Hand-over after the visit to the parts warehouse

The customer moves stock racks to the picking stations by hand truck and can't staff the late shift. They want a low-profile lifting mobile robot that drives under a rack, lifts it, carries it and sets it down. We would build 200 a year.

The racks stay as they are: 900 mm square, a 50 mm leg at each corner, 800 mm clear between the legs on all four sides, 450 mm clear underneath. Under each are four conical cups on a 340 mm square, 50 mm across at the mouth and narrowing to 3 mm over 18 mm. A full rack weighs 300 kg. Carried, its centre of gravity can be 1 m above the floor and 100 mm off the middle.

What they need:
- Rack feet at least 20 mm off the floor, within 6 s. The load stays up if power fails.
- In straight travel nothing sticks out from under the rack.
- Aisles are 1.2 m wide. The robot must change direction there with a rack on, and give the rack a quarter turn at the picker within 4 s.
- At least 1 m/s in closed aisles. Elsewhere people walk: there it must stop when it touches someone, and anyone on either side must be able to stop it.
- Dry indoor concrete, ramps up to 5%, sills up to 5 mm.
- At most 180 kg empty, because of the goods lift.
- Four hours between charges, at their 48 V docks. The two dock contacts are 224 and 256 mm above the floor and reach 50 mm out. The battery must come out without taking the body apart.
- Position codes are already on the floor.
- ISO 3691-4 applies.

The maker is a sheet-metal and machining shop. It has no drawing presses, and two fitters do all assembly.

**Design reasoning**

**Under a 450 mm roof, between four legs**

The rack fixes the envelope. Lowered, the deck is 419 mm up and its 22 mm cones reach 441, which leaves 9 mm. The cups seat 4 mm above the deck, so a 60 mm stroke brings the rack's frame to 419 + 60 + 4 = 483 mm and its feet 33 mm off the floor. With a deck 9 mm lower, the foot of a 5% ramp would leave them only about 12 of the 20 mm asked.

A rack turning in the aisle sweeps 900 × √2 = 1,273 mm, more than the 1,200 available. The rack must keep its heading while the robot turns beneath it, so the deck has to turn on the body. The body is 848 mm long over the bumpers and 684 wide over the stop buttons. Its bumper corners swing at √(424² + 315²) = 528 mm, inside the legs at 566 mm, and sweep 1,056 mm of aisle.

**Load cases**

I budget 150 kg empty, so 450 kg or 4.41 kN laden. Stops are ramps of 1.3 m/s², eased to 0.4 with a rack on and from above 0.12 m/s. The worst case is a raised rack, 100 mm off centre, while braking.

**Keeping the driven wheels on the floor**

Two driven wheels on the middle axle let the robot turn on the spot; casters carry the ends. On a rigid chassis the casters would bridge the foot of a 5% ramp and leave the driven wheels about 6.6 mm in the air (245 × 0.05 × 285 / 530).

So each driven wheel shares a rocker with a rear caster, and the two front casters share a beam pivoted at its middle. The chassis then stands on three pivots. In reverse at the ramp's foot the rocker must droop by 285 × 0.05 / 395 rad = 2.1°; it has 2.5°. The rocker's pivot is 110 mm behind the axle and the caster's contact 175 mm behind the pivot, so the driven wheels carry 245/355 × 175/285 = 42% of the weight.

Each wheel has a 400 W servo and a 20:1 reducer: 1.27 × 20 × 0.9 = 22.9 N m, or 610 N for the pair. The braking ramp needs 450 × 1.3 = 585 N. The 5% ramp needs 221 N plus about 66 N of rolling resistance. At 150 rpm a 150 mm wheel runs at 1.18 m/s. An in-line gear motor about 235 mm long would reach to 21 mm from the centreline and cover over a third of the floor code reader's 130 mm opening, so the reducers are right-angled and the motors lie lengthwise.

The arms and beam are 15 mm S355 plate, laser cut, with pin seats bored after welding. A front caster sees up to 1.7 kN and is rated for 200 kg.

**Lifting with four screws and one motor**

A scissor with 300 mm arms would start at about 10° and need 3.27 kN / tan 10° = 18.5 kN from its actuator. One central screw would leave the tilting moment to the guides. Four Tr24x5 screws, 198 mm apart, take it directly.

A 100-tooth centre gear times all four, so one 400 W servo with one brake does the work. The overall ratio is 20:1, and 3,000 rpm gives 12.5 mm/s, 4.8 s for the stroke. Payload and moving parts need 3.27 kN; the motor could give 9.0 kN continuously, and the driver limits it to 5 kN. The lead angle, atan(5 / 21.5π) = 4.2°, is self-locking with greased bronze nuts.

In the worst case one screw carries 0.82 kN plus (208 + 463) N m / (4 × 0.099 m), 2.5 kN in all, and the opposite one is pulled upwards. Each therefore has a double-row angular contact bearing, held both ways and rated 8.8 kN static. Four 20 mm posts with ball bushes take the side force: about 110 N each in braking and 380 N at the turning drive's peak, of 882 N. One gear tooth moves a nut by 0.125 mm; slots in the lift plate level each nut by 0.28 mm either way.

**A deck that turns under its load**

A bought slewing ring with 120 outer teeth takes thrust and tilt in 28 mm of height. A 200 W servo gives 0.64 × 150 × 0.81 = 78 N m. A full rack has about 40 kg m², so a quarter turn takes 2 × √(1.57 × 40 / 78) = 1.8 s. No cable crosses this joint. A drum 67 mm tall carries the deck on the ring; its M8 x 80 bolts reach 8 mm into the ring's threads.

The deck is 12 mm 6061 plate. A cone sees up to 1.65 kN, 75 mm beyond the flange beneath: 124 N m on a strip 130 mm wide is 40 MPa. The plate weighs 11.6 kg; in steel it would be about 34.

**Frame and skin without drawing dies**

The frame is an 8 mm base plate, box-tube sills and posts, and two 40 x 20 channel rails that carry the lift. With 2.5 kN on its front lift bolt, a rail taken as simply supported sees 147 N m / 856 mm³ = 172 MPa. The 235 of plain steel would leave little for shocks, so the rails are S355, like the arms: 355 / 172 is a factor of 2.1. They still come first in the load test. Their lift bolts go into weld nuts, as S355 is too hard for clinch nuts.

A drawn shell is ruled out, so the skin is 2 mm steel, laser cut, rolled at four 50 mm corners and butt welded twice. Eight feet screw it down from below, through holes that let it shift 2 mm each way. A sheet hood rises with the lift and covers gears and screws.

The other families follow the batch size. Aluminium lift plates are laser cut, then bored in one set-up so that the gear centres hold. Gears are hobbed from 16MnCr5, case hardened and ground in the bore. Pins, nuts and housings are turned. Bumper rails and strips are cut from extrusions. Only the wheel treads and bumper caps need moulds, and these are small.

**Stopping near people**

The compact scanners that fit the 62 mm slots have no safety rating, so contact protection rests on the bumpers. At 0.12 m/s, with 50 ms of delay, the robot runs 6 + 5.5 = 11.5 mm after a bumper trips, which then has 15 mm left to give. The bumpers cover only the two ends, though, and a carried rack overhangs them by 26 mm. A safety relay monitors that speed. Stop buttons sit in both side walls. From full speed the robot needs about 0.6 m empty, and about 1.8 m with the eased stop that a rack calls for.

**Power and cables**

The pack is 48 V, 30 Ah: 1,440 Wh, or 5.8 h at an assumed 250 W. It slides out through the front door after its plugs and a two-screw bar are removed. Two copper bars on the rear wall meet the dock, 32 mm behind the bumper's nose. Power units sit on the right tray, signals on the left, converters at the rear. A fence keeps the looms off the lift, and the turn motor's cables hang in a loop for the stroke.

**Order of assembly and service**

The fitters build rockers, lift, trays and shell apart. The rockers and beam go on the welded frame first, then the lift, the trays and the shell. The travel gear motors follow from below and the wheels through the arches, so both can be changed with the shell on. Bumpers, battery, hood and deck close the job.

**Check against the brief**

- Fit under and between the legs: met, 441 mm high of 450, 684 wide of 800. Nothing sticking out in straight travel: met, 848 long of 900.
- Cups: met, four cones on 340 mm.
- Feet off the floor: met on a level floor, 33 mm in 4.8 s of 6, plus ramps; to be tested at the foot of a 5% ramp, where the overhanging feet come down by about 12 mm: 33 − 12 = 21 mm. That is 1 mm over the 20 asked, so what treads and deck give under load must still be measured. Load held without power: met by the screws' lead angle and the motor's brake, which even without friction would see only 3,270 × 0.005 / (2π × 20) = 0.13 N m, a tenth of the servo's rating.
- Payload of 300 kg: calculated; the frame must be load tested, with the rails first.
- Load 100 mm off centre: met at rest, 300 × 100 / 450 = 67 mm of the rocker pivots' 110. Stopping from reverse at 1.3 m/s² with such a rack 1 m up moves the centre of gravity 67 + 97 = 164 mm back, past the rocker pivots at 110. The body then leans 2.5° on to rubber buffers and the driven wheels lose load. With a rack on, all starts, and stops from above 0.12 m/s, are therefore eased to 0.4 m/s²: 67 + 30 = 97 mm, but about 1.8 m and 3 s from full speed. The control board sets this ramp in the drivers once the lift leaves its lower switch, and the safety relay brakes hard only after 3.2 s. From 0.12 m/s an eased stop would run 6 + 18 = 24 mm, past the bumper's 15, so that one stays at 1.3 m/s² and is over in 0.1 s. If power fails, the wheel brakes still grip hard and the body can lean on to its buffers. To be tested.
- Turning in the aisle: met, 1,056 mm of 1,200. Quarter turn: time met by calculation, 1.8 s of 4. The rack needs 1,273 mm there, more than an aisle gives, so the customer must tell us the room at the picker.
- Speed in closed aisles: met, 1.18 m/s for the 1 asked. Braking grip on dry concrete: to be tested; I estimate a needed friction of 0.42 with a high centred load, but 0.7 with it 100 mm forward, where the wheels may skid. On the level the eased stop needs at most 0.7 × 0.4 / 1.3 = 0.22.
- Stop on touch: missed at the sides, which have no bumper, and at the ends with a rack on, whose legs lead the bumper. At the ends without a rack: to be tested, and only at 0.12 m/s, which is slow. That is the price of unrated scanners. Safety-rated ones must watch all four sides, past the rack's edge and its 1,273 mm turning circle; their place and the shadows of the rack's legs have to be worked out. The model doesn't have these scanners, and can't be released without them. Stop from either side: met without a rack, with a button in each side wall. A rack's edge overhangs the buttons by 108 mm, so reach with one on isn't shown: to be tried, and if it fails, a stop within reach has to be worked out.
- Ramps of 5%: climbing met with a centred load, 2.1° of 2.5° and 227 + 68 = 295 N of 610. Stopping downhill takes 585 + 221 − 66 = 740 N of the 747 that the drivers' 28 N m limit allows, but about 759 N if the robot weighs 162 kg: missed then, so the limit must rise to at least 759 × 0.075 / 2 = 28.5 N m, and be tested. The eased stop needs 185 + 227 − 68 = 344 N. With a high load 100 mm toward the lower end, the centre of gravity comes to 67 + 37 = 104 mm of the pivots' 110: to be tested. The computer therefore plans every route so that a loaded robot keeps its front end downhill, where 67 + 37 + 30 = 134 mm stays within the front casters' 245. The driven wheels then carry only (245 − 134) / 355 × 175 / 285 = 19% of the weight, or 870 N, and the eased stop needs a friction of up to 344 / 870 = 0.40: to be tested. Uphill it drives in reverse; a start on the ramp moves the centre of gravity as far and takes 185 + 227 + 68 = 480 N, a friction of up to 480 / 870 = 0.55: to be tested.
- Sills of 5 mm: missed among people. With its front casters against a sill, the robot needs about 790 N to start and the drives give 747, so at 0.12 m/s it may stick. In closed aisles, at 0.25 to 0.5 m/s, to be tested. With rated scanners it must cross at that speed among people too; if the test fails, larger casters have to be worked out.
- Mass: to be weighed. The budget is 150 kg; adding up the assemblies gives nearer 162, still under 180.
- Four hours: to be tested. Dock: met, bars 224 and 256 mm up, 32 mm behind the nose for contacts that reach 50. Battery access: met, a 360 x 106 mm pack through a 430 x 130 opening. Floor codes: a reader is fitted, but the customer must give us the codes' type and size.
- ISO 3691-4: not met without the rated scanners; the rest is to be assessed.
- 200 a year with two fitters: not shown; assembly of the first robot has to be timed.

design.py (build123d, millimetres) builds the pieces and their assembly, and ends with product, the parts list, where each made piece names the folder of its shop programs. Its other words: bodies: what moves as one, the first standing still; joins: how the copies of a body hold; joints: a tree, each at 0 in the pose drawn; stops: copies that meet at the end of a range; couples: gears, screws, belts and cables; rolls: how it runs on the floor; cables: drawn only; order: each copy with the way it comes from, and how far; show: about six seconds of the product at work; along: threaded on before the wire is fixed; carries: the load of its use; yearly: how many are made in a year; spec: the ratings, loads, sizes and flows of such a product; drives: what moves each axis; tools: tool points with their payload. Part 1 of 5:

FILE: design.py
"""Low-profile lifting mobile robot: two driven wheels on rockers, a four-screw lift and a turning deck."""

import math
from functools import cache

from build123d import *


# Fasteners and fits
CLEARANCE = {3: 3.4, 4: 4.5, 5: 5.5, 6: 6.6, 8: 9, 10: 11}  # ISO 273, medium
PITCH = {3: 0.5, 4: 0.7, 5: 0.8, 6: 1, 8: 1.25, 10: 1.5}
CAP_HEAD = {3: 5.5, 4: 7, 5: 8.5, 6: 10, 8: 13, 10: 16}  # ISO 4762
SUNK_HEAD = 2.24  # ISO 10642, times the thread
COUNTERBORE_M5, COUNTERBORE_M8, COUNTERBORE_LOW = (9.5, 5.5), (14, 8.6), (14, 7)  # the last for the low head of DIN 7984 M8
CLINCH_HOLE = {3: 4.2, 4: 5.4, 5: 6.4}  # self-clinching nuts, wherever the sheet is thinner than the screw
WELD_NUT = (11, 5, 8, 0.8)  # DIN 929 M6, for the rails, which are too hard for clinch nuts: flats, height, collar and its depth
SETTING_HOLE = 6.4  # M5, with room to take up the frame's welding tolerance
PILOT_PLAY, FINE_PLAY = 0.06, 0.02
JOURNAL_PRESS, SEAT_PRESS = 0.012, 0.02  # k6, N7: for the bearing ring that turns against its load
JOURNAL_PLAY, SEAT_PLAY = 0.02, 0.01  # g6, H7: the other ring slides
LEAD_IN = 0.5
PANEL_HOLE = 22.3  # IEC 60947-5-1

# Body
BODY_L, BODY_W, BODY_H, CORNER_R = 756, 656, 330, 50
SKIN = 2
GROUND_CLEARANCE = 25
BASE_T = 8
BASE_TOP = GROUND_CLEARANCE + BASE_T
BODY_TOP = BASE_TOP + BODY_H
RIM_T, RIM_W, RIM_EDGE_R = 6, 35, 3
RIM_JOINT_Y = BODY_W / 2 - RIM_W  # the rim's four butt welds, ground flush
WELD_Y = BODY_W / 2 - CORNER_R  # the wall's two butt welds, ground flush
SEAM = 0.75  # gap round the flush plates
BACKING_T = 3
COVER_L, COVER_W, COVER_R = 718, 618, 32
COVER_SCREWS = [(x, y) for y in (-301, 301) for x in (-267, 0, 267)] + [(x, y) for x in (-351, 351) for y in (-225, 0, 225)]
FOOT, FOOT_SCREW, FOOT_HOLE = (30, 26, 6), 15, 10  # the wide holes in the base plate take up 2 mm each way
FEET = [(name, hand * along) for name, along in (("front", 150), ("rear", 150), ("left", 240), ("right", 240)) for hand in (-1, 1)]
ARCH_R, ARCH_TOP = 76, 157  # the wheel comes off through the arch
SLOT_FLOOR, SLOT_TOP, SLOT_DEPTH = 100, 162, 63
SLIT_Z, SLIT_W = 171, 3
LAMP_W, LAMP_T, LAMP_RUN = 10, 4, 14  # light strips behind the slits
GRILLE_X, GRILLE_Z, GRILLE_RINGS, GRILLE_PITCH, GRILLE_HOLE = -230, 292, 8, 6.5, 2.5
HATCH_L, HATCH_H, HATCH_Z, HATCH_SCREWS = 78, 80, 292, (66, 68)
POD_X, POD_Z, POD_L, POD_H, POD_SCREWS = 224, 294, 160, 90, (148, 78)
RECESS_L, RECESS_H, RECESS_DEPTH, BUTTON_PITCH = 130, 60, 18, 60
STOP_HEAD, STOP_RISE = 40, 32
STOP_TRAVEL, START_TRAVEL, BARREL_L, CONTACT_DEPTH, ISOLATOR_DEPTH = 5, 4, 14, 46, 40
SIDE_SCREW_X, SIDE_SCREW_Z = 86, 201
SCREEN_CUTOUT, SCREEN_SCREWS, SCREEN_BEZEL, SCREEN_DEPTH = (119, 85), (128, 94), 5, 28  # left wall
SPEAKER_SCREWS, SPEAKER_RING_T, SPEAKER_FLANGE, SPEAKER_DEPTH = (92, 92), 6, 5, 38
ISOLATOR_Y, AERIAL_Y, RELEASE_Y, SOCKET_Y, SOCKET_DEPTH = -160, 200, 130, -90, 24  # rear wall
CHARGE_Z, CHARGE_BLOCK, CHARGE_SCREWS = 240, (140, 70, 12), (124, 54)  # rear wall
CHARGE_BAR, CHARGE_BOLTS, CHARGE_SINK = (100, 20, 6), (70, 32), 4
SLEEVE_D, SLEEVE_FLANGE, SLEEVE_FLANGE_T = 10, 14, 2
SLEEVE_L = CHARGE_BLOCK[2] - CHARGE_SINK

# Door
DOOR_W, DOOR_H, DOOR_Z, DOOR_GAP = 430, 130, 265, 1.5
POCKET_W, POCKET_H, POCKET_DEPTH, POCKET_Z = 66, 68, 18, 290
LATCH_SCREWS, LATCH_TRAVEL, LATCH_PLAY, STRIKE_LAP = [(-22, 24), (22, 24)], 8, 0.5, 4
LATCH_SLIT, LATCH_KNOB = (32, 3), 12  # the slit lies over the door, at the tip of the latch's tongue
HINGE_DEPTH, HINGE_RISE, LUG_T = 9, 12, 5
HINGE_Z = DOOR_Z - DOOR_H / 2 + DOOR_GAP + HINGE_RISE
DOOR_SWING = 2 * math.degrees(math.atan2(HINGE_RISE + DOOR_GAP, HINGE_DEPTH))  # until it lies on the sill

# Scanners and bumpers
SCANNER_X, SCANNER_Z, SCANNER_W = 344, 66, 50
SCANNER_BASE_H, SCANNER_H = 35, 70
SCANNER_SCREWS = [(0, -18), (0, 18)]
CRADLE_STUDS = [(16, -38), (16, 38)]
SCANNER_WAY, SCANNER_WAY_X = (58, 98), 339  # the scanner comes out through the base plate
WINDOW_W, WINDOW_H, WINDOW_Z, WINDOW_RECESS = 52, 22, 85, 1
WINDOW_FLANGE_T = 3
BUMPER_L, BUMPER_H, BUMPER_Z, BUMPER_RAIL, BUMPER_RUBBER, BUMPER_NOSE_R, CAP_L = 596, 30, 40, 15, 30, 9, 17
BUMPER_SCREW_Y, BUMPER_LEAD_Y, GROMMET_D, RAIL_BACK, CAP_WALL = (-225, -75, 75, 225), 266, 7, 2.5, 3
STRIP_WALL, STRIP_CORE, STRIP_CORE_X = 2.5, 4, BUMPER_RAIL - 1
CAP_PLUG_L, CAP_PRESS, CAP_BARB = 8, 0.08, 0.6

# Deck
DECK_L, DECK_W, DECK_H, DECK_R, DECK_TOP, DECK_EDGE_R = 700, 510, 35, 30, 419, 2
DECK_T, SKIRT_T = 12, 3
NOTCH_Y, NOTCH_W, NOTCH_H, NOTCH_R = 127, 118, 17, 5
DECK_SCREWS = [(sx * x, sy * y) for x, y in ((70, 147), (140, 68)) for sx in (-1, 1) for sy in (-1, 1)]
CONE_PITCH, CONE_D, CONE_H, CONE_LAND = 340, 50, 22, 4
CONE_SPIGOT, CONE_SPIGOT_L, CONE_TAP_Z, CONE_DRILL_Z = 16, 10, 6, 12.5
CONE_WASHER, FOOT_WASHER = (10.5, 28, 4), (6.4, 17, 3)  # DIN 6340, thick enough to bridge a wide hole: bore, outside, thickness
CLIP_WASHER = (3.2, 9, 0.8)  # ISO 7093

# Frame
RAIL_L, RAIL_W, RAIL_H, RAIL_WALL, RAIL_Y, FRAME_TOP = 610, 40, 20, 5, 158, 212  # channel U 40 x 20, DIN 1026
TUBE, TUBE_WALL = 25, 2
FRONT_POST_X, REAR_POST_X, REAR_CROSS_X = 178, -140, -270
FRONT_SILL_L, REAR_SILL_L = 350, 450
BUMPER_LUG = (30, 20, 6)
READER_OPENING = 130

# Running gear
WHEEL_D, WHEEL_W, WHEEL_Y, HUB_D, DISH_D, DISH_DEPTH = 150, 40, 303, 136, 108, 10
AXLE_Z = WHEEL_D / 2
WHEEL_WEB, WHEEL_PCD, WHEEL_SPIGOT = 12, 42, 20
HUB_RIB_D, HUB_RIB_W = 140, 10  # knurled, it keys the tread
REDUCER_Y, REDUCER_FACE, REDUCER_DEPTH, REDUCER_NOSE, REDUCER_SCREWS = 256, 86, 76, 64, (88, 62)
REDUCER_FLANGE, REDUCER_FLANGE_T = 108, 22
MOTOR_FLANGE, MOTOR_400_L, MOTOR_200_L = 60, 135, 115
TRAVEL_MOTOR_X, TRAVEL_MOTOR_INSET = 88, 40
ARM_T, ARM_HEAD, ARM_BRIDGE, ARM_RISE, ARM_LAP, ARM_TOE, FORK_LEAD = 15, (112, 92), 24, 22, 32, 20, 10
ARM_Y = REDUCER_Y + ARM_T / 2
PIVOT_X, PIVOT_Z = -110, 70  # the drive wheel takes 60% of its rocker's load
ROCK, DROOP = 3, 2.5  # degrees by which a drive wheel may rise, and sink into the foot of a ramp, before the rocker's buffers bear
TILT = 1.5  # degrees by which the chassis may tip sideways before the caster beam's buffers bear
PIN_SEAT, PIN_PRESS, PIN_BOSS, SEAT_GAP = 30, 0.05, 29, 4
SEAT_W, SEAT_T, SEAT_SCREWS, SEAT_TAP, SEAT_DRILL = 60, 20, 42, 14, 19  # screwed from below, so that it stands close behind the wheel
CASTER_X, FRONT_CASTER_Y, REAR_CASTER_Y, CASTER_OPENING = 265, 122, 235, 130
CASTER_D, CASTER_H, CASTER_TRAIL, CASTER_TOP_T, CASTER_SCREWS = 75, 102, 20, 5, (66, 66)
CASTER_PLATE_T, CASTER_PLATE_W, CASTER_PLATE_BACK, CASTER_TONGUE = 10, 86, 43, 70
BUFFER_H, BUFFER_TOP, ROCKER_BUFFER = 15, 12, 44
LOAD_BUFFER_H, LOAD_BUFFER_D, TOE_BUFFER, STOP_POST, STOP_POST_TAP, STOP_POST_DRILL = 20, 30, 310, 20, 12, 17
BEAM_BUFFER = RAIL_Y - RAIL_W / 2 + RAIL_WALL + STOP_POST / 2
GUARD_X, GUARD_TOP, GUARD_W, GUARD_T, GUARD_SCREW = 82, 164, 40, 1.5, (96, 10)

# Ball bearings: bore, outside, width, outside of the inner ring
B3203, B6005, B6812 = (17, 40, 17.5, 23.3), (25, 47, 12, 32), (60, 78, 10, 66)
SHOULDER = 5  # behind an outer ring, on the diameter

# Gears
MODULE, BACKLASH, GEAR_W, PINION_W = 2, 0.15, 16, 22
CENTRE_TEETH, SCREW_TEETH, PINION_TEETH, RING_TEETH = 100, 40, 20, 120
KEY_W, SCREW_KEY_L, PINION_KEY_L, KEY_IN_SHAFT, KEY_IN_HUB = 5, 12, 18, 3, 2.3  # DIN 6885
GEARHEAD, GEARHEAD_PILOT, GEARHEAD_PCD, GEARHEAD_SHAFT, PINION_RISE = 62, 40, 52, 14, 16
LIFT_MOTOR_DROP, LIFT_MOTOR_OUT, TURN_GEARHEAD_L = 72, 43, 75
SCREW_R = MODULE * (CENTRE_TEETH + SCREW_TEETH) / 2
LIFT_PINION_X = MODULE * (CENTRE_TEETH + PINION_TEETH) / 2
TURN_PINION_X = -MODULE * (RING_TEETH + PINION_TEETH) / 2

# Lift
STROKE, OVERTRAVEL, CUSHION_T = 60, 2, 3  # free overtravel at both ends, then the cushions
LIFT_BASE_T, LIFT_W, LIFT_REAR, LIFT_BASE_FRONT, LIFT_BOLTS = 12, 352, -176, 156, (200, 2 * RAIL_Y)
CABLE_BAY = (-133, -80)  # the lift base's right rear corner is cut back: the turn motor's plug and cable rise through there
LIFT_BASE_TOP = FRAME_TOP + LIFT_BASE_T
HOUSING_D, HOUSING_DROP, HOUSING_FLANGE, HOUSING_FLANGE_T, HOUSING_PCD = 48, 21, 72, 6, 60
GEAR_RISE = HOUSING_FLANGE_T + 1
GEAR_Z = LIFT_BASE_TOP + GEAR_RISE
SCREW_D, SCREW_LEAD, SCREW_CORE = 24, 5, 18  # ISO 2904 Tr24x5
SCREW_ROOT, NUT_ROOT, THREAD_ROOT_W, THREAD_ANGLE = 18.5, 24.5, 1.8, 30
SCREW_COLLAR, CENTRE_HOLE = 3, 5
CLIP_GROOVE, CLIP_SLOT, CLIP_T = 42.5, 1.85, 1.75  # DIN 472
SHAFT_NUT, SHAFT_NUT_PITCH, SHAFT_RELIEF, SPACER_D = (17, 28, 9), 1, (15.4, 2), 24  # DIN 981 size 3
NUT_D, NUT_SPIGOT, NUT_DROP, NUT_FLANGE, NUT_FLANGE_T, NUT_PCD = 36, 12, 24, 62, 16, 50
NUT_TURN, NUT_SLOT = 2 * 360 / SCREW_TEETH, 20  # degrees; turning a nut in its slots levels it by 0.28 mm each way
NIPPLE_TURN, NIPPLE_DROP, NIPPLE_TAP = 60, 11, 8
PLATE_Z, PLATE_T, PLATE_L = 285, 15, 272
PLATE_TOP = PLATE_Z + PLATE_T
POST_D, POST_PITCH, POST_TAP, POST_DRILL = 20, (90, 292), 15, 20
BUSH_D, BUSH_L, BUSH_FLANGE, BUSH_FLANGE_T, BUSH_PCD, BUSH_SINK = 32, 42, 54, 8, 43, 5.1
BUSH_FLOAT = 0.1  # the bushes centre themselves on the posts before their screws are tightened
BUSH_POCKET_D, BUSH_POCKET = BUSH_FLANGE + 1, 6  # the flanges lie sunk, which leaves room for the stops under the hood
BUSH_TOP = PLATE_TOP - BUSH_POCKET + BUSH_FLANGE_T
STOP_WASHER_D, STOP_WASHER_T = 30, 8  # on one M8; each bears 6.8 kN, its share of the motor's peak with no current limit
THRUST_RING = (22, 32, 2)  # DIN 988 S; it spreads the bush's narrow rim over the lower cushion
POST_TOP = BUSH_TOP + STROKE + OVERTRAVEL + CUSHION_T
POST_SEAT_H = BUSH_TOP - BUSH_L - OVERTRAVEL - THRUST_RING[2] - CUSHION_T - LIFT_BASE_TOP
POST_SEAT_D, POST_SEAT_FLANGE, POST_SEAT_FLANGE_T, POST_SEAT_PCD, POST_PRESS = 30, 52, 6, 41, 0.045
POST_PILOT, POST_SPIGOT = 26, 6
CENTRE_PILOT, CENTRE_BORE, CENTRE_PCD, CENTRE_CAP_T, CENTRE_WINDOW, CENTRE_WINDOW_PCD = 30, 20, 46, 3, 40, 138
CENTRE_HUB_H = GEAR_RISE + B6812[2] - 0.2  # short of the inner ring, so that the cap clamps it
END_WASHER_D, END_WASHER_T = 30, 4
PROX = (18, 28, 10)
PROX_SCREWS = [(-5, -8), (5, -8)]
PROX_SPOT, PROX_SETTING = 7, 2  # the sensing face over the switch's middle, and how far its slots let it be set each way
FLAG_Y, FLAG_T, FLAG_PITCH, FLAG_TAP, FLAG_DRILL = 54, 4, 12, 7.5, 11  # as high as the lift plate's edge
SWITCH_X, BRACKET_W, BRACKET_FOOT = -152, 28, 23
BRACKET_SCREWS = [(-14, -7), (-14, 7)]
SWITCH_HEIGHTS = (PLATE_Z - PROX_SPOT, PLATE_TOP + STROKE - PROX_SPOT)  # the flag's lower edge trips one at 0, its upper edge the other at full stroke
ZERO_Y, ZERO_Z, ZERO_LEAD = 134, 345, (0, 166)
HOOD, HOOD_X, HOOD_R, HOOD_T, HOOD_DROP = (342, 362), -10, 40, 1.5, 4  # it rises with the lift and stays inside the cover
HOOD_GAP, DRUM_GAP, WIPER = 4, 3, (12, 5)
PILLAR_L, PILLAR_PITCH, PILLAR_X = 80, (198, 258), -8

# Grease nipple, DIN 71412 A
GREASE_NIPPLE_D = 6  # thread, major diameter
GREASE_NIPPLE_DEEP = 5.5  # length of the thread
GREASE_NIPPLE_AF = 7  # hexagon, across flats
GREASE_NIPPLE_BODY = 3  # height of the hexagon
GREASE_NIPPLE_ANGLE = 0  # the head's lean from the thread's axis
GREASE_NIPPLE_Z = 3  # height at which the head's axis leaves the thread's
GREASE_NIPPLE_OUT = 0  # along the head's axis to its foot
GREASE_NIPPLE_HEAD = 6.5  # diameter of the head's bead, which the coupler grips

# Turntable
RING_BORE, RING_RACE, RING_OD, RING_H, RING_STEP, RING_INNER_PCD, RING_OUTER_PCD = 130, 183, 230, 28, 4, 154, 210
DRUM_D, DRUM_BORE, DRUM_PILOT, DRUM_SPIGOT = 228, 186, 194, 3
FLANGE_T, FLANGE_MARGIN = 12, 15
FLANGE_TOP = DECK_TOP - DECK_T
DRUM_Z = PLATE_TOP + RING_H
DRUM_H = FLANGE_TOP - FLANGE_T - DRUM_Z
DOWEL, DOWEL_L, DOWEL_DEPTH, DOWEL_EDGE = 6, 20, 12, 0.6  # ISO 2338
DIAMOND_D, DIAMOND_LAND, DIAMOND_ANGLE = 5.95, 1.5, 60  # head of the second pin, relieved toward the dowel and away from it
DIAMOND_PRESS = 0.02  # p6 in H7, so that it can't turn

# Battery and trays
BATTERY, BATTERY_X, BATTERY_TRAY_T, BATTERY_PAD = (180, 360, 106), 260, 3, (150, 32, 3)
PAD_SCREW_PITCH, PAD_SCREW_SINK = 130, 0.3  # the heads lie below the sliding face
BATTERY_TRAY_SCREWS = [(x, y) for x in (-55, 25) for y in (-RAIL_Y, RAIL_Y)]
BATTERY_BAR, BATTERY_BAR_Z, BATTERY_BAR_SCREW_Y = (416, 24), 34, 199
BATTERY_WALL_Y, BATTERY_WALL_H = BATTERY[1] / 2 + 1, 64
STRAP_X, STRAP_W, STRAP_SCREW_PITCH, STRAP_SCREW_Z = -20, 40, 24, 55  # its screws lie behind the button plates
TRAY_T, SIDE_TRAY_L, TRAY_FLANGE, TRAY_SCREW_X = 2, 320, 21, (-120, -40, 40, 120)
TRAY_GAP = 12  # to the shell, whose cable clips pass the trays on its way down
TRAY_TOP = FRAME_TOP + TRAY_T
SIDE_TRAY_W = BODY_W / 2 - SKIN - TRAY_GAP - RAIL_Y - RAIL_W / 2
SIDE_TRAY_Y = RAIL_Y + RAIL_W / 2 + SIDE_TRAY_W / 2
REAR_TRAY, REAR_TRAY_X, REAR_TRAY_SCREWS = (110, 520), -252, (76, 2 * RAIL_Y)
FENCE_L, FENCE_H, FENCE_R, FENCE_FACE = 372, 114, 12, REAR_TRAY[0] / 2 + TRAY_T  # keeps the looms off the lift
EAR_W, EAR_H = 30, 118  # on the power tray's outer flange, for the clips
TRIM_WALL, TRIM_GRIP, SIDE_TRIM_L, REAR_TRIM_L = 1.5, 6, 120, 60  # on the cut edges that cables cross
TIE_SLOT, TIE_PITCH, TIE_SPAN = (6, 3), 50, 12

# Cable clips: bundle diameter, the two coordinates of the loop on its face, and the turn toward the screw
LOOM_Z, STOP_LOOM_Z, CHARGE_LOOM_Z, POWER_LOOM_Z, MOTOR_LOOM_Z = 96, 66, 36, 90, 44
UNDER_CLIPS = [(12, -45, 75, 70), (12, 62, -20, 210), (5, -66, -36, -10)]  # on the lift base as seen from below
FRONT_CLIPS = [(8, 150, y, 180) for y in (-135, -45, 45, 135)]  # on the lift base, clear of the gears
LOOM_CLIPS = [(15, -170, LOOM_Z, -90), (12, 170, LOOM_Z, -90), (12, 170, STOP_LOOM_Z, -90), (8, -170, STOP_LOOM_Z, -90), (12, 170, CHARGE_LOOM_Z, -90)]  # behind the fence
SWITCH_CLIPS = [(8, 135, 56, -90)]  # before the fence and under the hood
EAR_CLIPS = [(18, 145, POWER_LOOM_Z, 90), (18, 60, POWER_LOOM_Z, 90), (18, -105, MOTOR_LOOM_Z, 90), (12, -105, POWER_LOOM_Z, 90)]  # as seen from the lift
RAIL_CLIPS = [(18, -179, -RAIL_H / 2, 180)]  # outside the right rail; the turn motor's loop hangs from it

# Electric units: width, length, height; each has two lugs for M4 screws, along its length
UNIT_LUG, UNIT_FOOT = 6, 3
DRIVER, BUS_BLOCK, FUSE_HOLDER, CONTACTOR, RESISTOR = (30, 96, 70), (30, 96, 40), (26, 80, 36), (44, 50, 56), (16, 50, 16)
CONVERTER, COMPUTER, NET_SWITCH, RADIO, READER, IMU = (44, 70, 32), (120, 96, 44), (28, 96, 64), (56, 70, 28), (50, 50, 46), (36, 36, 18)
MAIN_CONVERTER, CHOPPER, CHARGE_MODULE = (74, 74, 32), (40, 50, 36), (44, 70, 28)
POWER_UNITS = {  # on the right tray: size, then x, y and turn of each
    "Servo driver": (DRIVER, [(x, 0, 0) for x in (-143, -110, -77, -44)]),
    "Distribution block": (BUS_BLOCK, [(28, 0, 0)]),
    "Main fuse": (FUSE_HOLDER, [(-8, 0, 0)]),
    "Contactor": (CONTACTOR, [(76, 24, 0)]),
    "Brake chopper": (CHOPPER, [(128, 24, 0)]),
    "Precharge resistor": (RESISTOR, [(100, -40, 90)]),
}
SIGNAL_UNITS = {"Computer": (COMPUTER, [(88, 0, 0)]), "Ethernet switch": (NET_SWITCH, [(-142, 0, 0)])}  # on the left tray
REAR_UNITS = {
    "Converter 24 V": (MAIN_CONVERTER, [(0, -215, 90)]),
    "Converter 12 V": (CONVERTER, [(0, -128, 90)]),
    "Converter 5 V": (CONVERTER, [(0, -80, 90)]),
    "Charge module": (CHARGE_MODULE, [(0, -32, 90)]),
    "Contactor": (CONTACTOR, [(-3, 16, 90)]),
    "Wireless client": (RADIO, [(0, 215, 90)]),
}
PLUGS = {  # rows, plugs in a row
    DRIVER: (2, 5), BUS_BLOCK: (2, 6), FUSE_HOLDER: (1, 3), CONTACTOR: (2, 3), RESISTOR: (1, 3), CHOPPER: (1, 1), CHARGE_MODULE: (2, 3),
    MAIN_CONVERTER: (2, 4), CONVERTER: (1, 2), COMPUTER: (1, 4), NET_SWITCH: (1, 6), RADIO: (1, 3),
}
PLUG_H, LINK_RISE = 8, 17
DIN_L, DIN_Y, DIN_SCREWS, RELAY = 90, 96, 70, (99, 67.5, 70)  # EN 60715 rail
IMU_AT = (0, 110)
BOARD, BOARD_AT, BOARD_HOLE, STANDOFF_H = (120, 90, 1.6), (-50, 0), 3.2, 10
BOARD_HOLES = [(x, hand * y) for x, y in ((-55, 40), (0, 24), (55, 40)) for hand in (-1, 1)]
BOARD_PLUGS = {
    "supply": (-40, 36), "drive bus": (-23, 36), "inertial unit": (-4, 36), "computer": (15, 36), "screen": (35, 36),
    "lift low": (-43, -36), "lift high": (-30, -36), "deck zero": (-17, -36), "safety": (0, -36), "charge relay": (19, -36), "battery": (38, -36),
    "left lamps": (50, 12), "right lamps": (50, -2),
}

# Ratings
PAYLOAD_KG = 300
SERVO_400_NM, SERVO_200_NM, SERVO_RPM, SERVO_PEAK = 1.27, 0.64, 3000, 3
TRAVEL_RATIO, LIFT_RATIO, TURN_RATIO, GEAR_EFFICIENCY, SCREW_EFFICIENCY = 20, 10, 25, 0.9, 0.35
TRAVEL_LIMIT_NM = 28  # the wheel drivers' current limit, and what the holding brakes give
LIFT_LIMIT_N = 5000  # the lift driver's current limit, 1.5 times the load; lowering, it is 30% of that once the flag has left the upper switch
# Braking: stops are ramps of 1.3 m/s2; with the payload 1 m up this takes 22.5 N m and a floor friction of 0.42
# With a rack on: all starts, and stops from above 0.12 m/s, are eased to 0.4 m/s2; on ramps the front end stays downhill
# Speed: among people the safety relay holds it to 0.12 m/s; with 50 ms of delay it then stops in 11.5 mm, of the bumper's 15 mm of overtravel
# Closed aisles: full speed, from which it stops in 0.62 m empty and 1.8 m with a rack on, and sills up to 5 mm, crossed at 0.25 to 0.5 m/s

LOW = (Align.CENTER, Align.CENTER, Align.MIN)
HIGH = (Align.CENTER, Align.CENTER, Align.MAX)


# Patterns, sketches and features


def grid(dx, dy, x=0, y=0):
    return [(x + sx * dx / 2, y + sy * dy / 2) for sx in (-1, 1) for sy in (-1, 1)]


def ring(d, count, start=0, x=0, y=0):
    turns = [math.radians(start + 360 * k / count) for k in range(count)]
    return [(x + d / 2 * math.cos(a), y + d / 2 * math.sin(a)) for a in turns]


def side(name, along=0, z=0, depth=0):
    """The plane of one wall, seen from outside with y up; along is the robot's x or y."""
    out = Vector({"front": (1, 0), "rear": (-1, 0), "left": (0, 1), "right": (0, -1)}[name])
    origin = (out.X * (BODY_L / 2 - depth), along, z) if out.X else (along, out.Y * (BODY_W / 2 - depth), z)
    return Plane(origin, x_dir=(-out.Y, out.X, 0), z_dir=out)


def outline(*corners, plane=Plane.XY):
    """A polygon; a third number rounds that corner."""
    if sum(a[0] * b[1] - a[1] * b[0] for a, b in zip(corners, corners[1:] + corners[:1])) < 0:
        corners = corners[::-1]
    with BuildSketch(plane) as sketch:
        Polygon(*[c[:2] for c in corners], align=None)
        for x, y, *radius in corners:
            if radius:
                fillet(sketch.vertices().sort_by_distance((x, y, 0))[0], radius[0])
    return sketch.sketch


def half_section(*corners):
    """Half the section of a round piece, by (diameter, z); a third number chamfers that corner."""
    with BuildSketch(Plane.XZ) as sketch:
        Polygon(*[(c[0] / 2, c[1]) for c in corners], align=None)
        for d, z, *edge in corners:
            if edge:
                chamfer(sketch.vertices().sort_by_distance((d / 2, z, 0))[0], edge[0])
    return sketch.sketch


def folded(points, t, plane):
    """The section of a folded sheet that lies to the left of the points; the inside radius is its thickness."""
    path = [Vector(p) for p in points]
    ways = [(b - a).normalized() for a, b in zip(path, path[1:])]
    near, far = [], []
    for p, a, b in zip(path, ways[:1] + ways, ways + ways[-1:]):
        q = p + Vector(-a.Y - b.Y, a.X + b.X) * (t / (1 + a.dot(b)))
        turn = a.cross(b).Z
        near.append((p.X, p.Y, 2 * t if turn > 0 else t) if turn else (p.X, p.Y))
        far.append((q.X, q.Y, t if turn > 0 else 2 * t) if turn else (q.X, q.Y))
    return outline(*near, *far[::-1], plane=plane)


def gear_outline(teeth, z=0):
    """Involute teeth, 20 degrees, with a tooth on +x."""
    pitch, slope = MODULE * teeth / 2, math.radians(20)
    base, root, tip = pitch * math.cos(slope), pitch - 1.25 * MODULE, pitch + MODULE
    foot = max(base, root)

    def flank(tooth, hand, r):
        roll = math.acos(min(base / r, 1))
        half = (math.pi * MODULE / 2 - BACKLASH) / (2 * pitch) + math.tan(slope) - slope - math.tan(roll) + roll
        turn = 2 * math.pi * tooth / teeth + hand * half
        return r * math.cos(turn), r * math.sin(turn)

    edges = []
    for k in range(teeth):
        for hand in (-1, 1):
            edges.append(Edge.make_three_point_arc(*[flank(k, hand, r) for r in (foot, (foot + tip) / 2, tip)]))
            if foot > root:
                edges.append(Edge.make_line(flank(k, hand, root), flank(k, hand, foot)))
        edges.append(Edge.make_line(flank(k, -1, tip), flank(k, 1, tip)))
        edges.append(Edge.make_line(flank(k, 1, root), flank(k + 1, -1, root)))
    face = Face(Wire(edges))
    return Pos(0, 0, z) * (face if face.normal_at().Z > 0 else -face)


def block(x0, x1, y0, y1, z0, z1, mode=Mode.ADD):
    with Locations(((x0 + x1) / 2, (y0 + y1) / 2, (z0 + z1) / 2)):
        Box(abs(x1 - x0), abs(y1 - y0), abs(z1 - z0), mode=mode)


def bosses(points, d, z0, z1, plane=Plane.XY, mode=Mode.ADD):
    with Locations(*[plane.location * Pos(x, y, min(z0, z1)) for x, y in points]):
        Cylinder(d / 2, abs(z1 - z0), align=LOW, mode=mode)


def holes(points, d, z0, z1, plane=Plane.XY):
    bosses(points, d, z0, z1, plane, Mode.SUBTRACT)


def countersinks(points, d, z, plane=Plane.XY, deepest=4.5):
    """90 degree cones, d across at height z."""
    depth = min(d / 2 - 1, deepest)
    with Locations(*[plane.location * Pos(x, y, z) for x, y in points]):
        Cone(d / 2 - depth, d / 2, depth, align=HIGH, mode=Mode.SUBTRACT)


def sunk_holes(points, thread, z0, z1):
    holes(points, CLEARANCE[thread], z0, z1)
    countersinks(points, SUNK_HEAD * thread, z1)


def bores(points, d, z0, z1):
    """Fitting bores with a lead-in at z1."""
    holes(points, d, z0, z1)
    countersinks(points, d + 2 * LEAD_IN, z1, deepest=2 * LEAD_IN)


def blind_threads(points, thread, tap, drill, plane=Plane.XY):
    """Tapped holes that go down from the plane; drill is the depth of the drill's tip."""
    core = round(thread - PITCH[thread], 1)
    holes(points, thread, -tap, 0, plane)
    holes(points, core, 0.3 * core - drill, 0, plane)
    with Locations(*[plane.location * Pos(x, y, -drill) for x, y in points]):
        Cone(0, core / 2, 0.3 * core, align=LOW, mode=Mode.SUBTRACT)


def unit_lugs(size):
    return [(0, -size[1] / 2 - UNIT_LUG), (0, size[1] / 2 + UNIT_LUG)]


def unit_holes(units):
    spots = [Pos(x, y) * Rot(Z=turn) * Pos(*lug) for size, places in units.values() for x, y, turn in places for lug in unit_lugs(size)]
    return [(spot.position.X, spot.position.Y) for spot in spots]


def clip_reach(d):
    """From the bundle's axis to the screw of a nylon P-clip."""
    return d / 2 + 8


def clip_band(d):
    """Screw, width and thickness of a nylon P-clip."""
    return (4, 10, 1.2) if d <= 12 else (5, 12, 1.4)


def clip_holes(clips):
    return [ring(2 * clip_reach(d), 1, turn, x, y)[0] for d, x, y, turn in clips]


CENTRE = [(0, 0)]
UNDERSIDE = Plane((0, 0, 0), x_dir=(1, 0, 0), z_dir=(0, 0, -1))
FENCE_REAR, FENCE_FRONT = Plane((FENCE_FACE, 0, 0), x_dir=(0, -1, 0), z_dir=(-1, 0, 0)), Plane.YZ.offset(FENCE_FACE + TRAY_T)
EAR_FACE = Plane((0, TRAY_T - SIDE_TRAY_W / 2, 0), x_dir=(-1, 0, 0), z_dir=(0, 1, 0))
REAR_TRAY_NUTS = unit_holes(REAR_UNITS) + ring(DIN_SCREWS, 2, 90, 0, DIN_Y)
STRAP_SCREWS = ring(STRAP_SCREW_PITCH, 2, 0, STRAP_X, STRAP_SCREW_Z)
SCREW_TURNS = (45, 135, 225, 315)
LIFT_SCREWS = ring(2 * SCREW_R, 4, SCREW_TURNS[0])
POSTS = grid(*POST_PITCH)
HOUSING_SCREWS = [p for turn, at in zip(SCREW_TURNS, LIFT_SCREWS) for p in ring(HOUSING_PCD, 3, turn, *at)]
NUTS = [Pos(x, y) * Rot(Z=math.copysign(NUT_TURN, -y)) for x, y in LIFT_SCREWS]  # each nipple faces the battery door
NUT_HOLES = ring(NUT_PCD, 3, NIPPLE_TURN)
NUT_SLOTS = [nut * Rot(Z=NIPPLE_TURN + turn) for nut in NUTS for turn in (0, 120, 240)]
PILLARS = grid(*PILLAR_PITCH, PILLAR_X)
POST_SEAT_SCREWS = [p for at in POSTS for p in ring(POST_SEAT_PCD, 3, 0, *at)]
BUSH_SCREWS = [p for at in POSTS for p in ring(BUSH_PCD, 4, 45, *at)]
RING_SCREWS, RING_DOWELS, DRUM_SCREWS = ring(RING_INNER_PCD, 8, 22.5), ring(RING_INNER_PCD, 2, 90), ring(RING_OUTER_PCD, 8, 22.5)
SWITCH_BRACKET_SCREWS = [(SWITCH_X + x, FLAG_Y + y) for x, y in BRACKET_SCREWS]
ZERO_BRACKET_SCREWS = [(y, ZERO_Y - x) for x, y in BRACKET_SCREWS]
FLAG_SCREWS, FLAG_SEAT = ring(FLAG_PITCH, 2), Plane((-PLATE_L / 2, FLAG_Y, PLATE_T / 2), x_dir=(0, -1, 0), z_dir=(-1, 0, 0))
SEAT_OFFSET = ARM_T / 2 + SEAT_GAP
SEAT_SPAN = 2 * SEAT_OFFSET + SEAT_T
SEAT_SOLE = Plane((0, BASE_TOP - PIVOT_Z, -SEAT_T / 2), x_dir=(1, 0, 0), z_dir=(0, -1, 0))
BASE_SEAT_SCREWS = grid(SEAT_SCREWS, SEAT_SPAN, PIVOT_X, -ARM_Y) + grid(SEAT_SCREWS, SEAT_SPAN, PIVOT_X, ARM_Y) + grid(SEAT_SPAN, SEAT_SCREWS, CASTER_X)
BUFFERS, TOE_BUFFERS = ring(2 * ARM_Y, 2, -90, PIVOT_X - ROCKER_BUFFER), ring(2 * ARM_Y, 2, -90, PIVOT_X + TOE_BUFFER)
BEAM_BUFFERS = ring(2 * BEAM_BUFFER, 2, -90, CASTER_X)
BEAM_STOP_Z = round(CASTER_H + CASTER_PLATE_T + (FRONT_CASTER_Y + CASTER_PLATE_BACK) * math.sin(math.radians(TILT)) + LOAD_BUFFER_H, 1)
FOOT_PLACES = [side(name, along, BASE_TOP, SKIN).location * Rot(X=-90) for name, along in FEET]
FOOT_SCREWS = [tuple((place * Pos(0, FOOT_SCREW)).position)[:2] for place in FOOT_PLACES]
PAD_SCREWS = grid(PAD_SCREW_PITCH, 2 * RAIL_Y)
GUARD_SCREWS = grid(2 * GUARD_SCREW[0], 2 * (WHEEL_Y + GUARD_SCREW[1]))
CASTERS = [(-CASTER_X, -REAR_CASTER_Y), (-CASTER_X, REAR_CASTER_Y), (CASTER_X, -FRONT_CASTER_Y), (CASTER_X, FRONT_CASTER_Y)]


# Shell


@cache
def whole_wall():
    with BuildPart() as wall:
        with BuildSketch():
            RectangleRounded(BODY_L, BODY_W, CORNER_R)
            RectangleRounded(BODY_L - 2 * SKIN, BODY_W - 2 * SKIN, CORNER_R - SKIN, mode=Mode.SUBTRACT)
        extrude(amount=BODY_H - RIM_T)
        with Locations((-BODY_L / 2, 0, SLOT_FLOOR - BASE_TOP), (BODY_L / 2, 0, SLOT_FLOOR - BASE_TOP)):  # scanner slots
            Box(2 * SLOT_DEPTH, 2 * BODY_W, SLOT_TOP - SLOT_FLOOR, align=LOW, mode=Mode.SUBTRACT)
        with Locations(*[(x, y, SLIT_Z - BASE_TOP) for x, y in grid(BODY_L, BODY_W)]):  # slits round the corners, through which the lamps shine
            Box(2 * CORNER_R + SLIT_W, 2 * CORNER_R + SLIT_W, SLIT_W, mode=Mode.SUBTRACT)
        for name, hand in (("right", 1), ("left", -1)):  # the left buttons mirror the right ones
            with BuildSketch(side(name, 0, -BASE_TOP)):
                SlotOverall(2 * ARCH_TOP, 2 * ARCH_R, rotation=90)
                with Locations((hand * POD_X, POD_Z)):
                    RectangleRounded(POD_L + 2 * SEAM, POD_H + 2 * SEAM, 2 + SEAM)
            extrude(amount=-SKIN, mode=Mode.SUBTRACT)
            screws = [(-SIDE_SCREW_X, SIDE_SCREW_Z), (SIDE_SCREW_X, SIDE_SCREW_Z)]
            holes(screws, CLEARANCE[3], -SKIN, 0, side(name, 0, -BASE_TOP))
            countersinks(screws, SUNK_HEAD * 3, 0, side(name, 0, -BASE_TOP))
        with BuildSketch(side("right", 0, HATCH_Z - BASE_TOP)):
            RectangleRounded(HATCH_L + 2 * SEAM, HATCH_H + 2 * SEAM, 2 + SEAM)
        with BuildSketch(side("front", 0, DOOR_Z - BASE_TOP)):
            RectangleRounded(DOOR_W, DOOR_H, 2)
            with Locations((0, DOOR_H / 2)):
                RectangleRounded(LATCH_SLIT[0], 2 * LATCH_SLIT[1], 1)
        with BuildSketch(side("left", GRILLE_X, GRILLE_Z - BASE_TOP)):  # touch screen
            Rectangle(*SCREEN_CUTOUT)
        with BuildSketch(side("rear", 0, CHARGE_Z - BASE_TOP)):  # room round the charging bolts
            RectangleRounded(CHARGE_BOLTS[0] + 30, CHARGE_BOLTS[1] + 24, 5)
        with BuildSketch(side("front", 0, WINDOW_Z - BASE_TOP), side("rear", 0, WINDOW_Z - BASE_TOP)):
            Rectangle(WINDOW_W, WINDOW_H)
        extrude(amount=-SKIN, mode=Mode.SUBTRACT)
        grille = CENTRE + [p for k in range(1, GRILLE_RINGS + 1) for p in ring(2 * k * GRILLE_PITCH, 6 * k)]
        holes(grille, GRILLE_HOLE, -SKIN, 0, side("right", GRILLE_X, GRILLE_Z - BASE_TOP))
        holes(grid(*SCREEN_SCREWS), CLINCH_HOLE[3], -SKIN, 0, side("left", GRILLE_X, GRILLE_Z - BASE_TOP))
        holes(grid(*CHARGE_SCREWS), CLINCH_HOLE[4], -SKIN, 0, side("rear", 0, CHARGE_Z - BASE_TOP))
        for y in (ISOLATOR_Y, SOCKET_Y, RELEASE_Y, AERIAL_Y):
            holes(CENTRE, PANEL_HOLE, -SKIN, 0, side("rear", y, POD_Z - BASE_TOP))
        for name in ("front", "rear"):
            holes([(y, 0) for y in BUMPER_SCREW_Y], CLEARANCE[5], -SKIN, 0, side(name, 0, BUMPER_Z - BASE_TOP))
            holes([(BUMPER_LEAD_Y, 0)], GROMMET_D, -SKIN, 0, side(name, 0, BUMPER_Z - BASE_TOP))
    return wall.part


def part_of_wall(keep):
    with BuildPart() as wall:
        add(whole_wall())
        split(bisect_by=Plane.ZX.offset(WELD_Y), keep=keep)
    return wall.part


@cache
def make_shell_wall():
    return part_of_wall(Keep.BOTTOM)


@cache
def make_left_wall():
    return part_of_wall(Keep.TOP)


@cache
def whole_rim():
    """The rounded top edge, with a rebate in which the cover lies flush."""
    with BuildPart() as rim:
        with BuildSketch():
            RectangleRounded(BODY_L, BODY_W, CORNER_R)
        extrude(amount=RIM_T)
        fillet(rim.edges().group_by(Axis.Z)[-1], RIM_EDGE_R)
        with BuildSketch():
            Rectangle(BODY_L - 2 * RIM_W, BODY_W - 2 * RIM_W)
        with BuildSketch(Plane.XY.offset(RIM_T - SKIN)):
            RectangleRounded(COVER_L + 2 * SEAM, COVER_W + 2 * SEAM, COVER_R + SEAM)
        extrude(amount=RIM_T, mode=Mode.SUBTRACT)
        holes(COVER_SCREWS, 3, 0, RIM_T)
    return rim.part


def rim_strip(x0, y0, y1):
    with BuildPart() as strip:
        add(whole_rim())
        block(x0, BODY_L, y0, y1, 0, RIM_T, Mode.INTERSECT)
    return strip.part


@cache
def make_shell_rim():
    return rim_strip(-BODY_L, RIM_JOINT_Y, BODY_W)


@cache
def make_end_rim():
    return rim_strip(0, -RIM_JOINT_Y, RIM_JOINT_Y)


def tapped_tab(size, thread, reach):
    """A tab that is welded along y = 0."""
    x, y, t = size[0] / 2, *size[1:]
    with BuildPart() as tab:
        extrude(outline((-x, 0), (x, 0), (x, y, 5), (-x, y, 5)), t)
        holes([(0, reach)], thread, 0, t)
    return tab.part


@cache
def make_shell_foot():
    return tapped_tab(FOOT, 6, FOOT_SCREW)


@cache
def make_bumper_lug():
    return tapped_tab(BUMPER_LUG, 5, BUMPER_Z - BASE_TOP)


def hood_plan(more=0):
    with BuildSketch() as plan:
        with Locations((HOOD_X, 0)):
            RectangleRounded(HOOD[0] + 2 * more, HOOD[1] + 2 * more, HOOD_R + more)
    return plan.sketch


@cache
def make_top_cover():
    with BuildPart() as cover:
        with BuildSketch():
            RectangleRounded(COVER_L, COVER_W, COVER_R)
            add(hood_plan(HOOD_GAP), mode=Mode.SUBTRACT)
        extrude(amount=SKIN)
        sunk_holes(COVER_SCREWS, 3, 0, SKIN)
    return cover.part


def slot_plan():
    """The inside of the shell from the slot's back wall outward, about the scanner's axis."""
    with BuildSketch() as plan:
        with Locations((-SCANNER_X, 0)):
            RectangleRounded(BODY_L - 2 * SKIN, BODY_W - 2 * SKIN, CORNER_R - SKIN)
        with Locations((BODY_L / 2 - SCANNER_X, 0)):
            Rectangle(2 * (SLOT_DEPTH + SKIN), BODY_W, mode=Mode.INTERSECT)
    return plan.sketch


@cache
def make_slot_floor():
    with BuildPart() as floor:
        extrude(slot_plan(), SKIN)
        Box(SCANNER_W + 2, SCANNER_W + 2, SKIN, align=LOW, mode=Mode.SUBTRACT)
        holes(CRADLE_STUDS, 4, 0, SKIN)
    return floor.part


@cache
def make_slot_ceiling():
    with BuildPart() as ceiling:
        extrude(slot_plan(), SKIN)
    return ceiling.part


@cache
def make_slot_back():
    with BuildPart() as back:
        Box(BODY_W - 2 * SKIN, SLOT_TOP - SLOT_FLOOR, SKIN, align=LOW)
    return back.part


@cache
def make_scanner_cradle():
    inner, ear, rise = SCANNER_W / 2 + 2, CRADLE_STUDS[1][1] + 7, SLOT_FLOOR - SKIN - SCANNER_Z
    with BuildPart() as cradle:
        extrude(folded([(ear, rise), (inner, rise), (inner, 0), (-inner, 0), (-inner, rise), (-ear, rise)], SKIN, Plane.YZ), SCANNER_W / 2 - 1, both=True)
        holes(SCANNER_SCREWS, CLEARANCE[3], -SKIN, 0)
        holes(CRADLE_STUDS, CLEARANCE[4], rise - SKIN, rise)
    return cradle.part

@cache
def make_window_insert():
    with BuildPart() as insert:
        Box(WINDOW_W - 0.6, WINDOW_H - 0.6, SKIN, align=LOW)
        block(-WINDOW_W / 2 - 6, WINDOW_W / 2 + 6, -WINDOW_H / 2 - 6, WINDOW_H / 2 + 1, -WINDOW_FLANGE_T, 0)  # glued flange
        with BuildSketch(Plane.XY.offset(SKIN)):
            RectangleRounded(WINDOW_W - 12, WINDOW_H - 9, 2)
        extrude(amount=-WINDOW_RECESS, mode=Mode.SUBTRACT)
    return insert.part


@cache
def make_hatch():
    with BuildPart() as hatch:
        with BuildSketch():
            RectangleRounded(HATCH_L, HATCH_H, 2)
        extrude(amount=SKIN)
        sunk_holes(grid(*HATCH_SCREWS), 3, 0, SKIN)
    return hatch.part


@cache
def make_hatch_frame():
    with BuildPart() as frame:
        with BuildSketch():
            RectangleRounded(HATCH_L + 20, HATCH_H + 20, 5)
            RectangleRounded(HATCH_L - 14, HATCH_H - 14, 16, mode=Mode.SUBTRACT)
        extrude(amount=BACKING_T)
        holes(grid(*HATCH_SCREWS), 3, 0, BACKING_T)
    return frame.part


@cache
def make_button_plate():
    with BuildPart() as plate:
        with BuildSketch():
            RectangleRounded(POD_L, POD_H, 2)
            SlotOverall(RECESS_L, RECESS_H, mode=Mode.SUBTRACT)
        extrude(amount=SKIN)
        sunk_holes(grid(*POD_SCREWS), 3, 0, SKIN)
    return plate.part


@cache
def make_recess_collar():
    with BuildPart() as collar:
        with BuildSketch():
            SlotOverall(RECESS_L + 2 * SKIN, RECESS_H + 2 * SKIN)
            SlotOverall(RECESS_L, RECESS_H, mode=Mode.SUBTRACT)
        extrude(amount=RECESS_DEPTH - SKIN)
    return collar.part


@cache
def make_recess_floor():
    with BuildPart() as floor:
        with BuildSketch():
            SlotOverall(RECESS_L + 2 * SKIN, RECESS_H + 2 * SKIN)
        extrude(amount=SKIN)
        holes(ring(BUTTON_PITCH, 2), PANEL_HOLE, 0, SKIN)
    return floor.part


@cache
def make_button_frame():
    with BuildPart() as frame:
        with BuildSketch():
            RectangleRounded(POD_L + 18, POD_H + 18, 5)
            SlotOverall(RECESS_L + 14, RECESS_H + 14, mode=Mode.SUBTRACT)
        extrude(amount=BACKING_T)
        holes(grid(*POD_SCREWS), 3, 0, BACKING_T)
    return frame.part


@cache
def make_speaker_ring():
    with BuildPart() as seat:
        with BuildSketch():
            RectangleRounded(SPEAKER_SCREWS[0] + 28, SPEAKER_SCREWS[1] + 28, 10)
            Circle(GRILLE_RINGS * GRILLE_PITCH + 2, mode=Mode.SUBTRACT)
        extrude(amount=SPEAKER_RING_T)
        holes(grid(*SPEAKER_SCREWS), 4, 0, SPEAKER_RING_T)
    return seat.part


@cache
def make_charging_block():
    height = CHARGE_BLOCK[2]
    with BuildPart() as insulator:
        with BuildSketch():
            RectangleRounded(*CHARGE_BLOCK[:2], 5)
        extrude(amount=height)
        with BuildSketch(Plane.XY.offset(height)):
            with GridLocations(0, CHARGE_BOLTS[1], 1, 2):
                RectangleRounded(CHARGE_BAR[0] + 0.6, CHARGE_BAR[1] + 0.6, 4.3)
        extrude(amount=-CHARGE_SINK, mode=Mode.SUBTRACT)
        holes(grid(*CHARGE_BOLTS), SLEEVE_D, 0, height)
        sunk_holes(grid(*CHARGE_SCREWS), 4, 0, height)
    return insulator.part


@cache
def make_charging_bar():
    with BuildPart() as bar:
        with BuildSketch():
            RectangleRounded(*CHARGE_BAR[:2], 4)
        extrude(amount=CHARGE_BAR[2])
        sunk_holes(ring(CHARGE_BOLTS[0], 2), 5, 0, CHARGE_BAR[2])
    return bar.part


@cache
def make_contact_sleeve():
    """Carries the current and the bolt's clamping force through the plastic block."""
    bore, shank = CLEARANCE[5], SLEEVE_D - 0.3
    with BuildPart() as sleeve:
        revolve(half_section((bore, -SLEEVE_FLANGE_T), (SLEEVE_FLANGE, -SLEEVE_FLANGE_T), (SLEEVE_FLANGE, 0), (shank, 0), (shank, SLEEVE_L, 0.3), (bore, SLEEVE_L)), Axis.Z)
    return sleeve.part


# Battery door


@cache
def make_door():
    with BuildPart() as door:
        with BuildSketch():
            RectangleRounded(DOOR_W - 2 * DOOR_GAP, DOOR_H - 2 * DOOR_GAP, 2)
            with Locations((0, POCKET_Z - DOOR_Z)):
                RectangleRounded(POCKET_W, POCKET_H, 2, mode=Mode.SUBTRACT)
        extrude(amount=SKIN)
    return door.part


@cache
def make_finger_pocket():
    x, y, back = POCKET_W / 2, POCKET_H / 2, SKIN - POCKET_DEPTH
    with BuildPart() as pocket:
        extrude(folded([(x, 0), (x, back), (-x, back), (-x, 0)], SKIN, Plane.XZ.offset(-y)), POCKET_H - SKIN - 1)
        extrude(folded([(0, back), (-y, back), (-y, 0)], SKIN, Plane.YZ), x - SKIN - 1, both=True)
        for hand in (-1, 1):  # the flanges close the corners above the reliefs
            block(hand * x, hand * (x + SKIN), -y - SKIN, 0, back + SKIN + 1, 0)
        block(0.3 - x, x - 0.3, -y - SKIN, -y, back + SKIN + 1, 0)
        holes(LATCH_SCREWS, CLEARANCE[3], back - SKIN, back)
    return pocket.part


def hinge_lug(below, hole):
    """A lug that stands on edge behind the skin, about the hinge's axis."""
    reach = HINGE_DEPTH - SKIN
    with BuildPart() as lug:
        extrude(outline((reach, -below), (reach, 26), (-8, 8, 6), (-8, -below, 7)), LUG_T)
        holes(CENTRE, hole, 0, LUG_T)
    return lug.part


@cache
def make_door_lug():
    return hinge_lug(8, 6.4)


@cache
def make_shell_lug():
    return hinge_lug(14, 5)


@cache
def make_door_strike():
    with BuildPart() as strike:
        with BuildSketch():
            RectangleRounded(160, 20, 2, align=(Align.CENTER, Align.MIN))
            with Locations((0, STRIKE_LAP)):
                RectangleRounded(*LATCH_SLIT, 1, align=(Align.CENTER, Align.MIN), mode=Mode.SUBTRACT)
        extrude(amount=SKIN)
    return strike.part


# Bumpers


@cache
def make_bumper_rail():
    with BuildPart() as rail:
        with BuildSketch(Plane.XZ):
            RectangleRounded(BUMPER_RAIL, BUMPER_H, 1, align=(Align.MIN, Align.CENTER))
            with Locations((RAIL_BACK, 0)):  # T-slot for the rubber's foot
                RectangleRounded(BUMPER_RAIL - 4.5, BUMPER_H - 5, 0.5, align=(Align.MIN, Align.CENTER), mode=Mode.SUBTRACT)
            with Locations((BUMPER_RAIL, 0)):
                Rectangle(6, 12, mode=Mode.SUBTRACT)
        extrude(amount=BUMPER_L / 2, both=True)
        holes([(y, 0) for y in BUMPER_SCREW_Y], CLEARANCE[5], 0, 3, Plane.YZ)
        holes([(BUMPER_LEAD_Y, 0)], GROMMET_D, 0, 3, Plane.YZ)
    return rail.part


def bumper_section(*half):
    return outline(*half, *[(c[0], -c[1], *c[2:]) for c in half[::-1]], plane=Plane.XZ)


def strip_hollow(more=0):
    """Its rib presses the switch ribbon"""
    wall, rib = STRIP_WALL - more, STRIP_WALL / 2 - more
    nose, z = BUMPER_RAIL + BUMPER_RUBBER - wall, BUMPER_H / 2 - wall
    return bumper_section((BUMPER_RAIL + 3 - more, z, 1 + more), (nose, z, BUMPER_NOSE_R - wall), (nose, rib), (BUMPER_RAIL + 10, rib))


@cache
def make_bumper_strip():
    back, nose, z = BUMPER_RAIL, BUMPER_RAIL + BUMPER_RUBBER, BUMPER_H / 2
    with BuildPart() as strip:
        extrude(bumper_section((back - 4.8, 11), (back - 2.3, 11), (back - 2.3, 5.7), (back, 5.7), (back, z), (nose, z, BUMPER_NOSE_R)), BUMPER_L / 2, both=True)
        extrude(strip_hollow(), BUMPER_L / 2, both=True, mode=Mode.SUBTRACT)
        holes([(STRIP_CORE_X, 0)], STRIP_CORE, -BUMPER_L, BUMPER_L, Plane.XZ)  # cores out the foot
    return strip.part


def cap_hollow():
    """The ribbon's lead turns here"""
    wall = STRIP_WALL + CAP_WALL
    return bumper_section((CAP_WALL, BUMPER_H / 2 - wall, 1), (BUMPER_RAIL + BUMPER_RUBBER - wall, BUMPER_H / 2 - wall, BUMPER_NOSE_R - wall))


@cache
def make_bumper_cap():
    nose, z = BUMPER_RAIL + BUMPER_RUBBER + 1, BUMPER_H / 2 + 1
    r, tip = (STRIP_CORE + CAP_PRESS) / 2, -2 * CAP_PLUG_L
    peg = [(0, tip), (r - 0.5, tip), (r + CAP_BARB, tip + 3), (r, tip + 4), (r, 0), (r + 1, 0), (r + 1, CAP_L - CAP_WALL), (0, CAP_L - CAP_WALL)]
    with BuildPart() as cap:
        extrude(bumper_section((0, z, 2), (nose, z, BUMPER_NOSE_R + 1)), -CAP_L)
        fillet(cap.edges().group_by(Axis.Y)[-1], 1.5)
        extrude(strip_hollow(CAP_PRESS / 2), CAP_PLUG_L)  # plug in the strip
        extrude(cap_hollow(), CAP_L - CAP_WALL, both=True, mode=Mode.SUBTRACT)
        revolve(outline(*[(STRIP_CORE_X + x, y) for x, y in peg]), Axis((STRIP_CORE_X, 0, 0), (0, 1, 0)))  # barbed peg in the strip's foot
    return cap.part


# Deck


@cache
def make_deck():
    with BuildPart() as deck:
        with BuildSketch():
            RectangleRounded(DECK_L, DECK_W, DECK_R)
        extrude(amount=-DECK_T)
        fillet(deck.edges().group_by(Axis.Z)[-1], DECK_EDGE_R)
        holes(DECK_SCREWS, CLEARANCE[8], -DECK_T, 0)
        holes(DECK_SCREWS, COUNTERBORE_LOW[0], -COUNTERBORE_LOW[1], 0)
        bores(grid(CONE_PITCH, CONE_PITCH), CONE_SPIGOT, -DECK_T, 0)
    return deck.part


@cache
def make_deck_skirt():
    """One side with half of each end; the weld to the deck is ground flush."""
    with BuildPart() as skirt:
        with BuildSketch():
            RectangleRounded(DECK_L, DECK_W, DECK_R)
            RectangleRounded(DECK_L - 2 * SKIRT_T, DECK_W - 2 * SKIRT_T, DECK_R - SKIRT_T, mode=Mode.SUBTRACT)
        extrude(amount=DECK_H - DECK_T)
        split(bisect_by=Plane.XZ)
        with BuildSketch(Plane.YZ):
            with Locations((-NOTCH_Y, 0)):
                RectangleRounded(NOTCH_W, 2 * NOTCH_H, NOTCH_R)
        extrude(amount=DECK_L, both=True, mode=Mode.SUBTRACT)
    return skirt.part


@cache
def make_cone():
    spigot = CONE_SPIGOT - PILOT_PLAY
    with BuildPart() as cone:
        revolve(half_section((0, -CONE_SPIGOT_L), (spigot, -CONE_SPIGOT_L, LEAD_IN), (spigot, 0), (CONE_D, 0), (CONE_D, CONE_LAND), (3, CONE_H), (0, CONE_H)), Axis.Z)
        revolve(half_section((0, -CONE_SPIGOT_L), (10, -CONE_SPIGOT_L), (10, CONE_TAP_Z), (8.5, CONE_TAP_Z), (8.5, CONE_DRILL_Z - 1.5), (0, CONE_DRILL_Z)), Axis.Z, mode=Mode.SUBTRACT)  # M10
    return cone.part


# Frame


@cache
def make_base_plate():
    motor_y, motor_end = REDUCER_Y - TRAVEL_MOTOR_INSET, TRAVEL_MOTOR_X + MOTOR_400_L + 5
    inner, wheel, head, beside = REDUCER_Y - REDUCER_DEPTH - 4, WHEEL_Y - WHEEL_W / 2 - 5, ARM_HEAD[0] / 2 + 6, MOTOR_FLANGE / 2 + 4
    drive = [(-ARCH_R, BODY_W), (-ARCH_R, wheel, 4), (-head, wheel, 4), (-head, inner, 6), (head, inner, 3), (head, motor_y - beside, 2), (motor_end, motor_y - beside, 10)]
    drive += [(motor_end, motor_y + beside, 10), (head, motor_y + beside, 4), (head, wheel, 4), (ARCH_R, wheel, 4), (ARCH_R, BODY_W)]
    with BuildPart() as plate:
        with BuildSketch():
            RectangleRounded(BODY_L - 1, BODY_W - 1, CORNER_R - 0.5)
        extrude(amount=BASE_T)
        for hand in (-1, 1):
            extrude(outline(*[(c[0], hand * c[1], *c[2:]) for c in drive]), BASE_T, mode=Mode.SUBTRACT)
        with BuildSketch():
            with GridLocations(2 * SCANNER_WAY_X, 0, 2, 1):
                RectangleRounded(*SCANNER_WAY, 4)
        extrude(amount=BASE_T, mode=Mode.SUBTRACT)
        holes(CASTERS, CASTER_OPENING, 0, BASE_T)
        holes(CENTRE, READER_OPENING, 0, BASE_T)
        holes(FOOT_SCREWS, FOOT_HOLE, 0, BASE_T)
        holes(BASE_SEAT_SCREWS, CLEARANCE[8], 0, BASE_T)
        countersinks(BASE_SEAT_SCREWS, SUNK_HEAD * 8, 0, UNDERSIDE)
        holes(TOE_BUFFERS, 8, 0, BASE_T)
        holes(BUFFERS, 6, 0, BASE_T)
        holes(GUARD_SCREWS, 5, 0, BASE_T)
        holes(unit_holes({"": (IMU, [(*IMU_AT, 90)])}), 4, 0, BASE_T)
    return plate.part


def box_tube(length, w=TUBE):
    """EN 10305-5 tube along x."""
    with BuildPart() as tube:
        with BuildSketch(Plane.YZ):
            RectangleRounded(w, w, 2 * TUBE_WALL)
            RectangleRounded(w - 2 * TUBE_WALL, w - 2 * TUBE_WALL, TUBE_WALL, mode=Mode.SUBTRACT)
        extrude(amount=length / 2, both=True)
    return tube.part
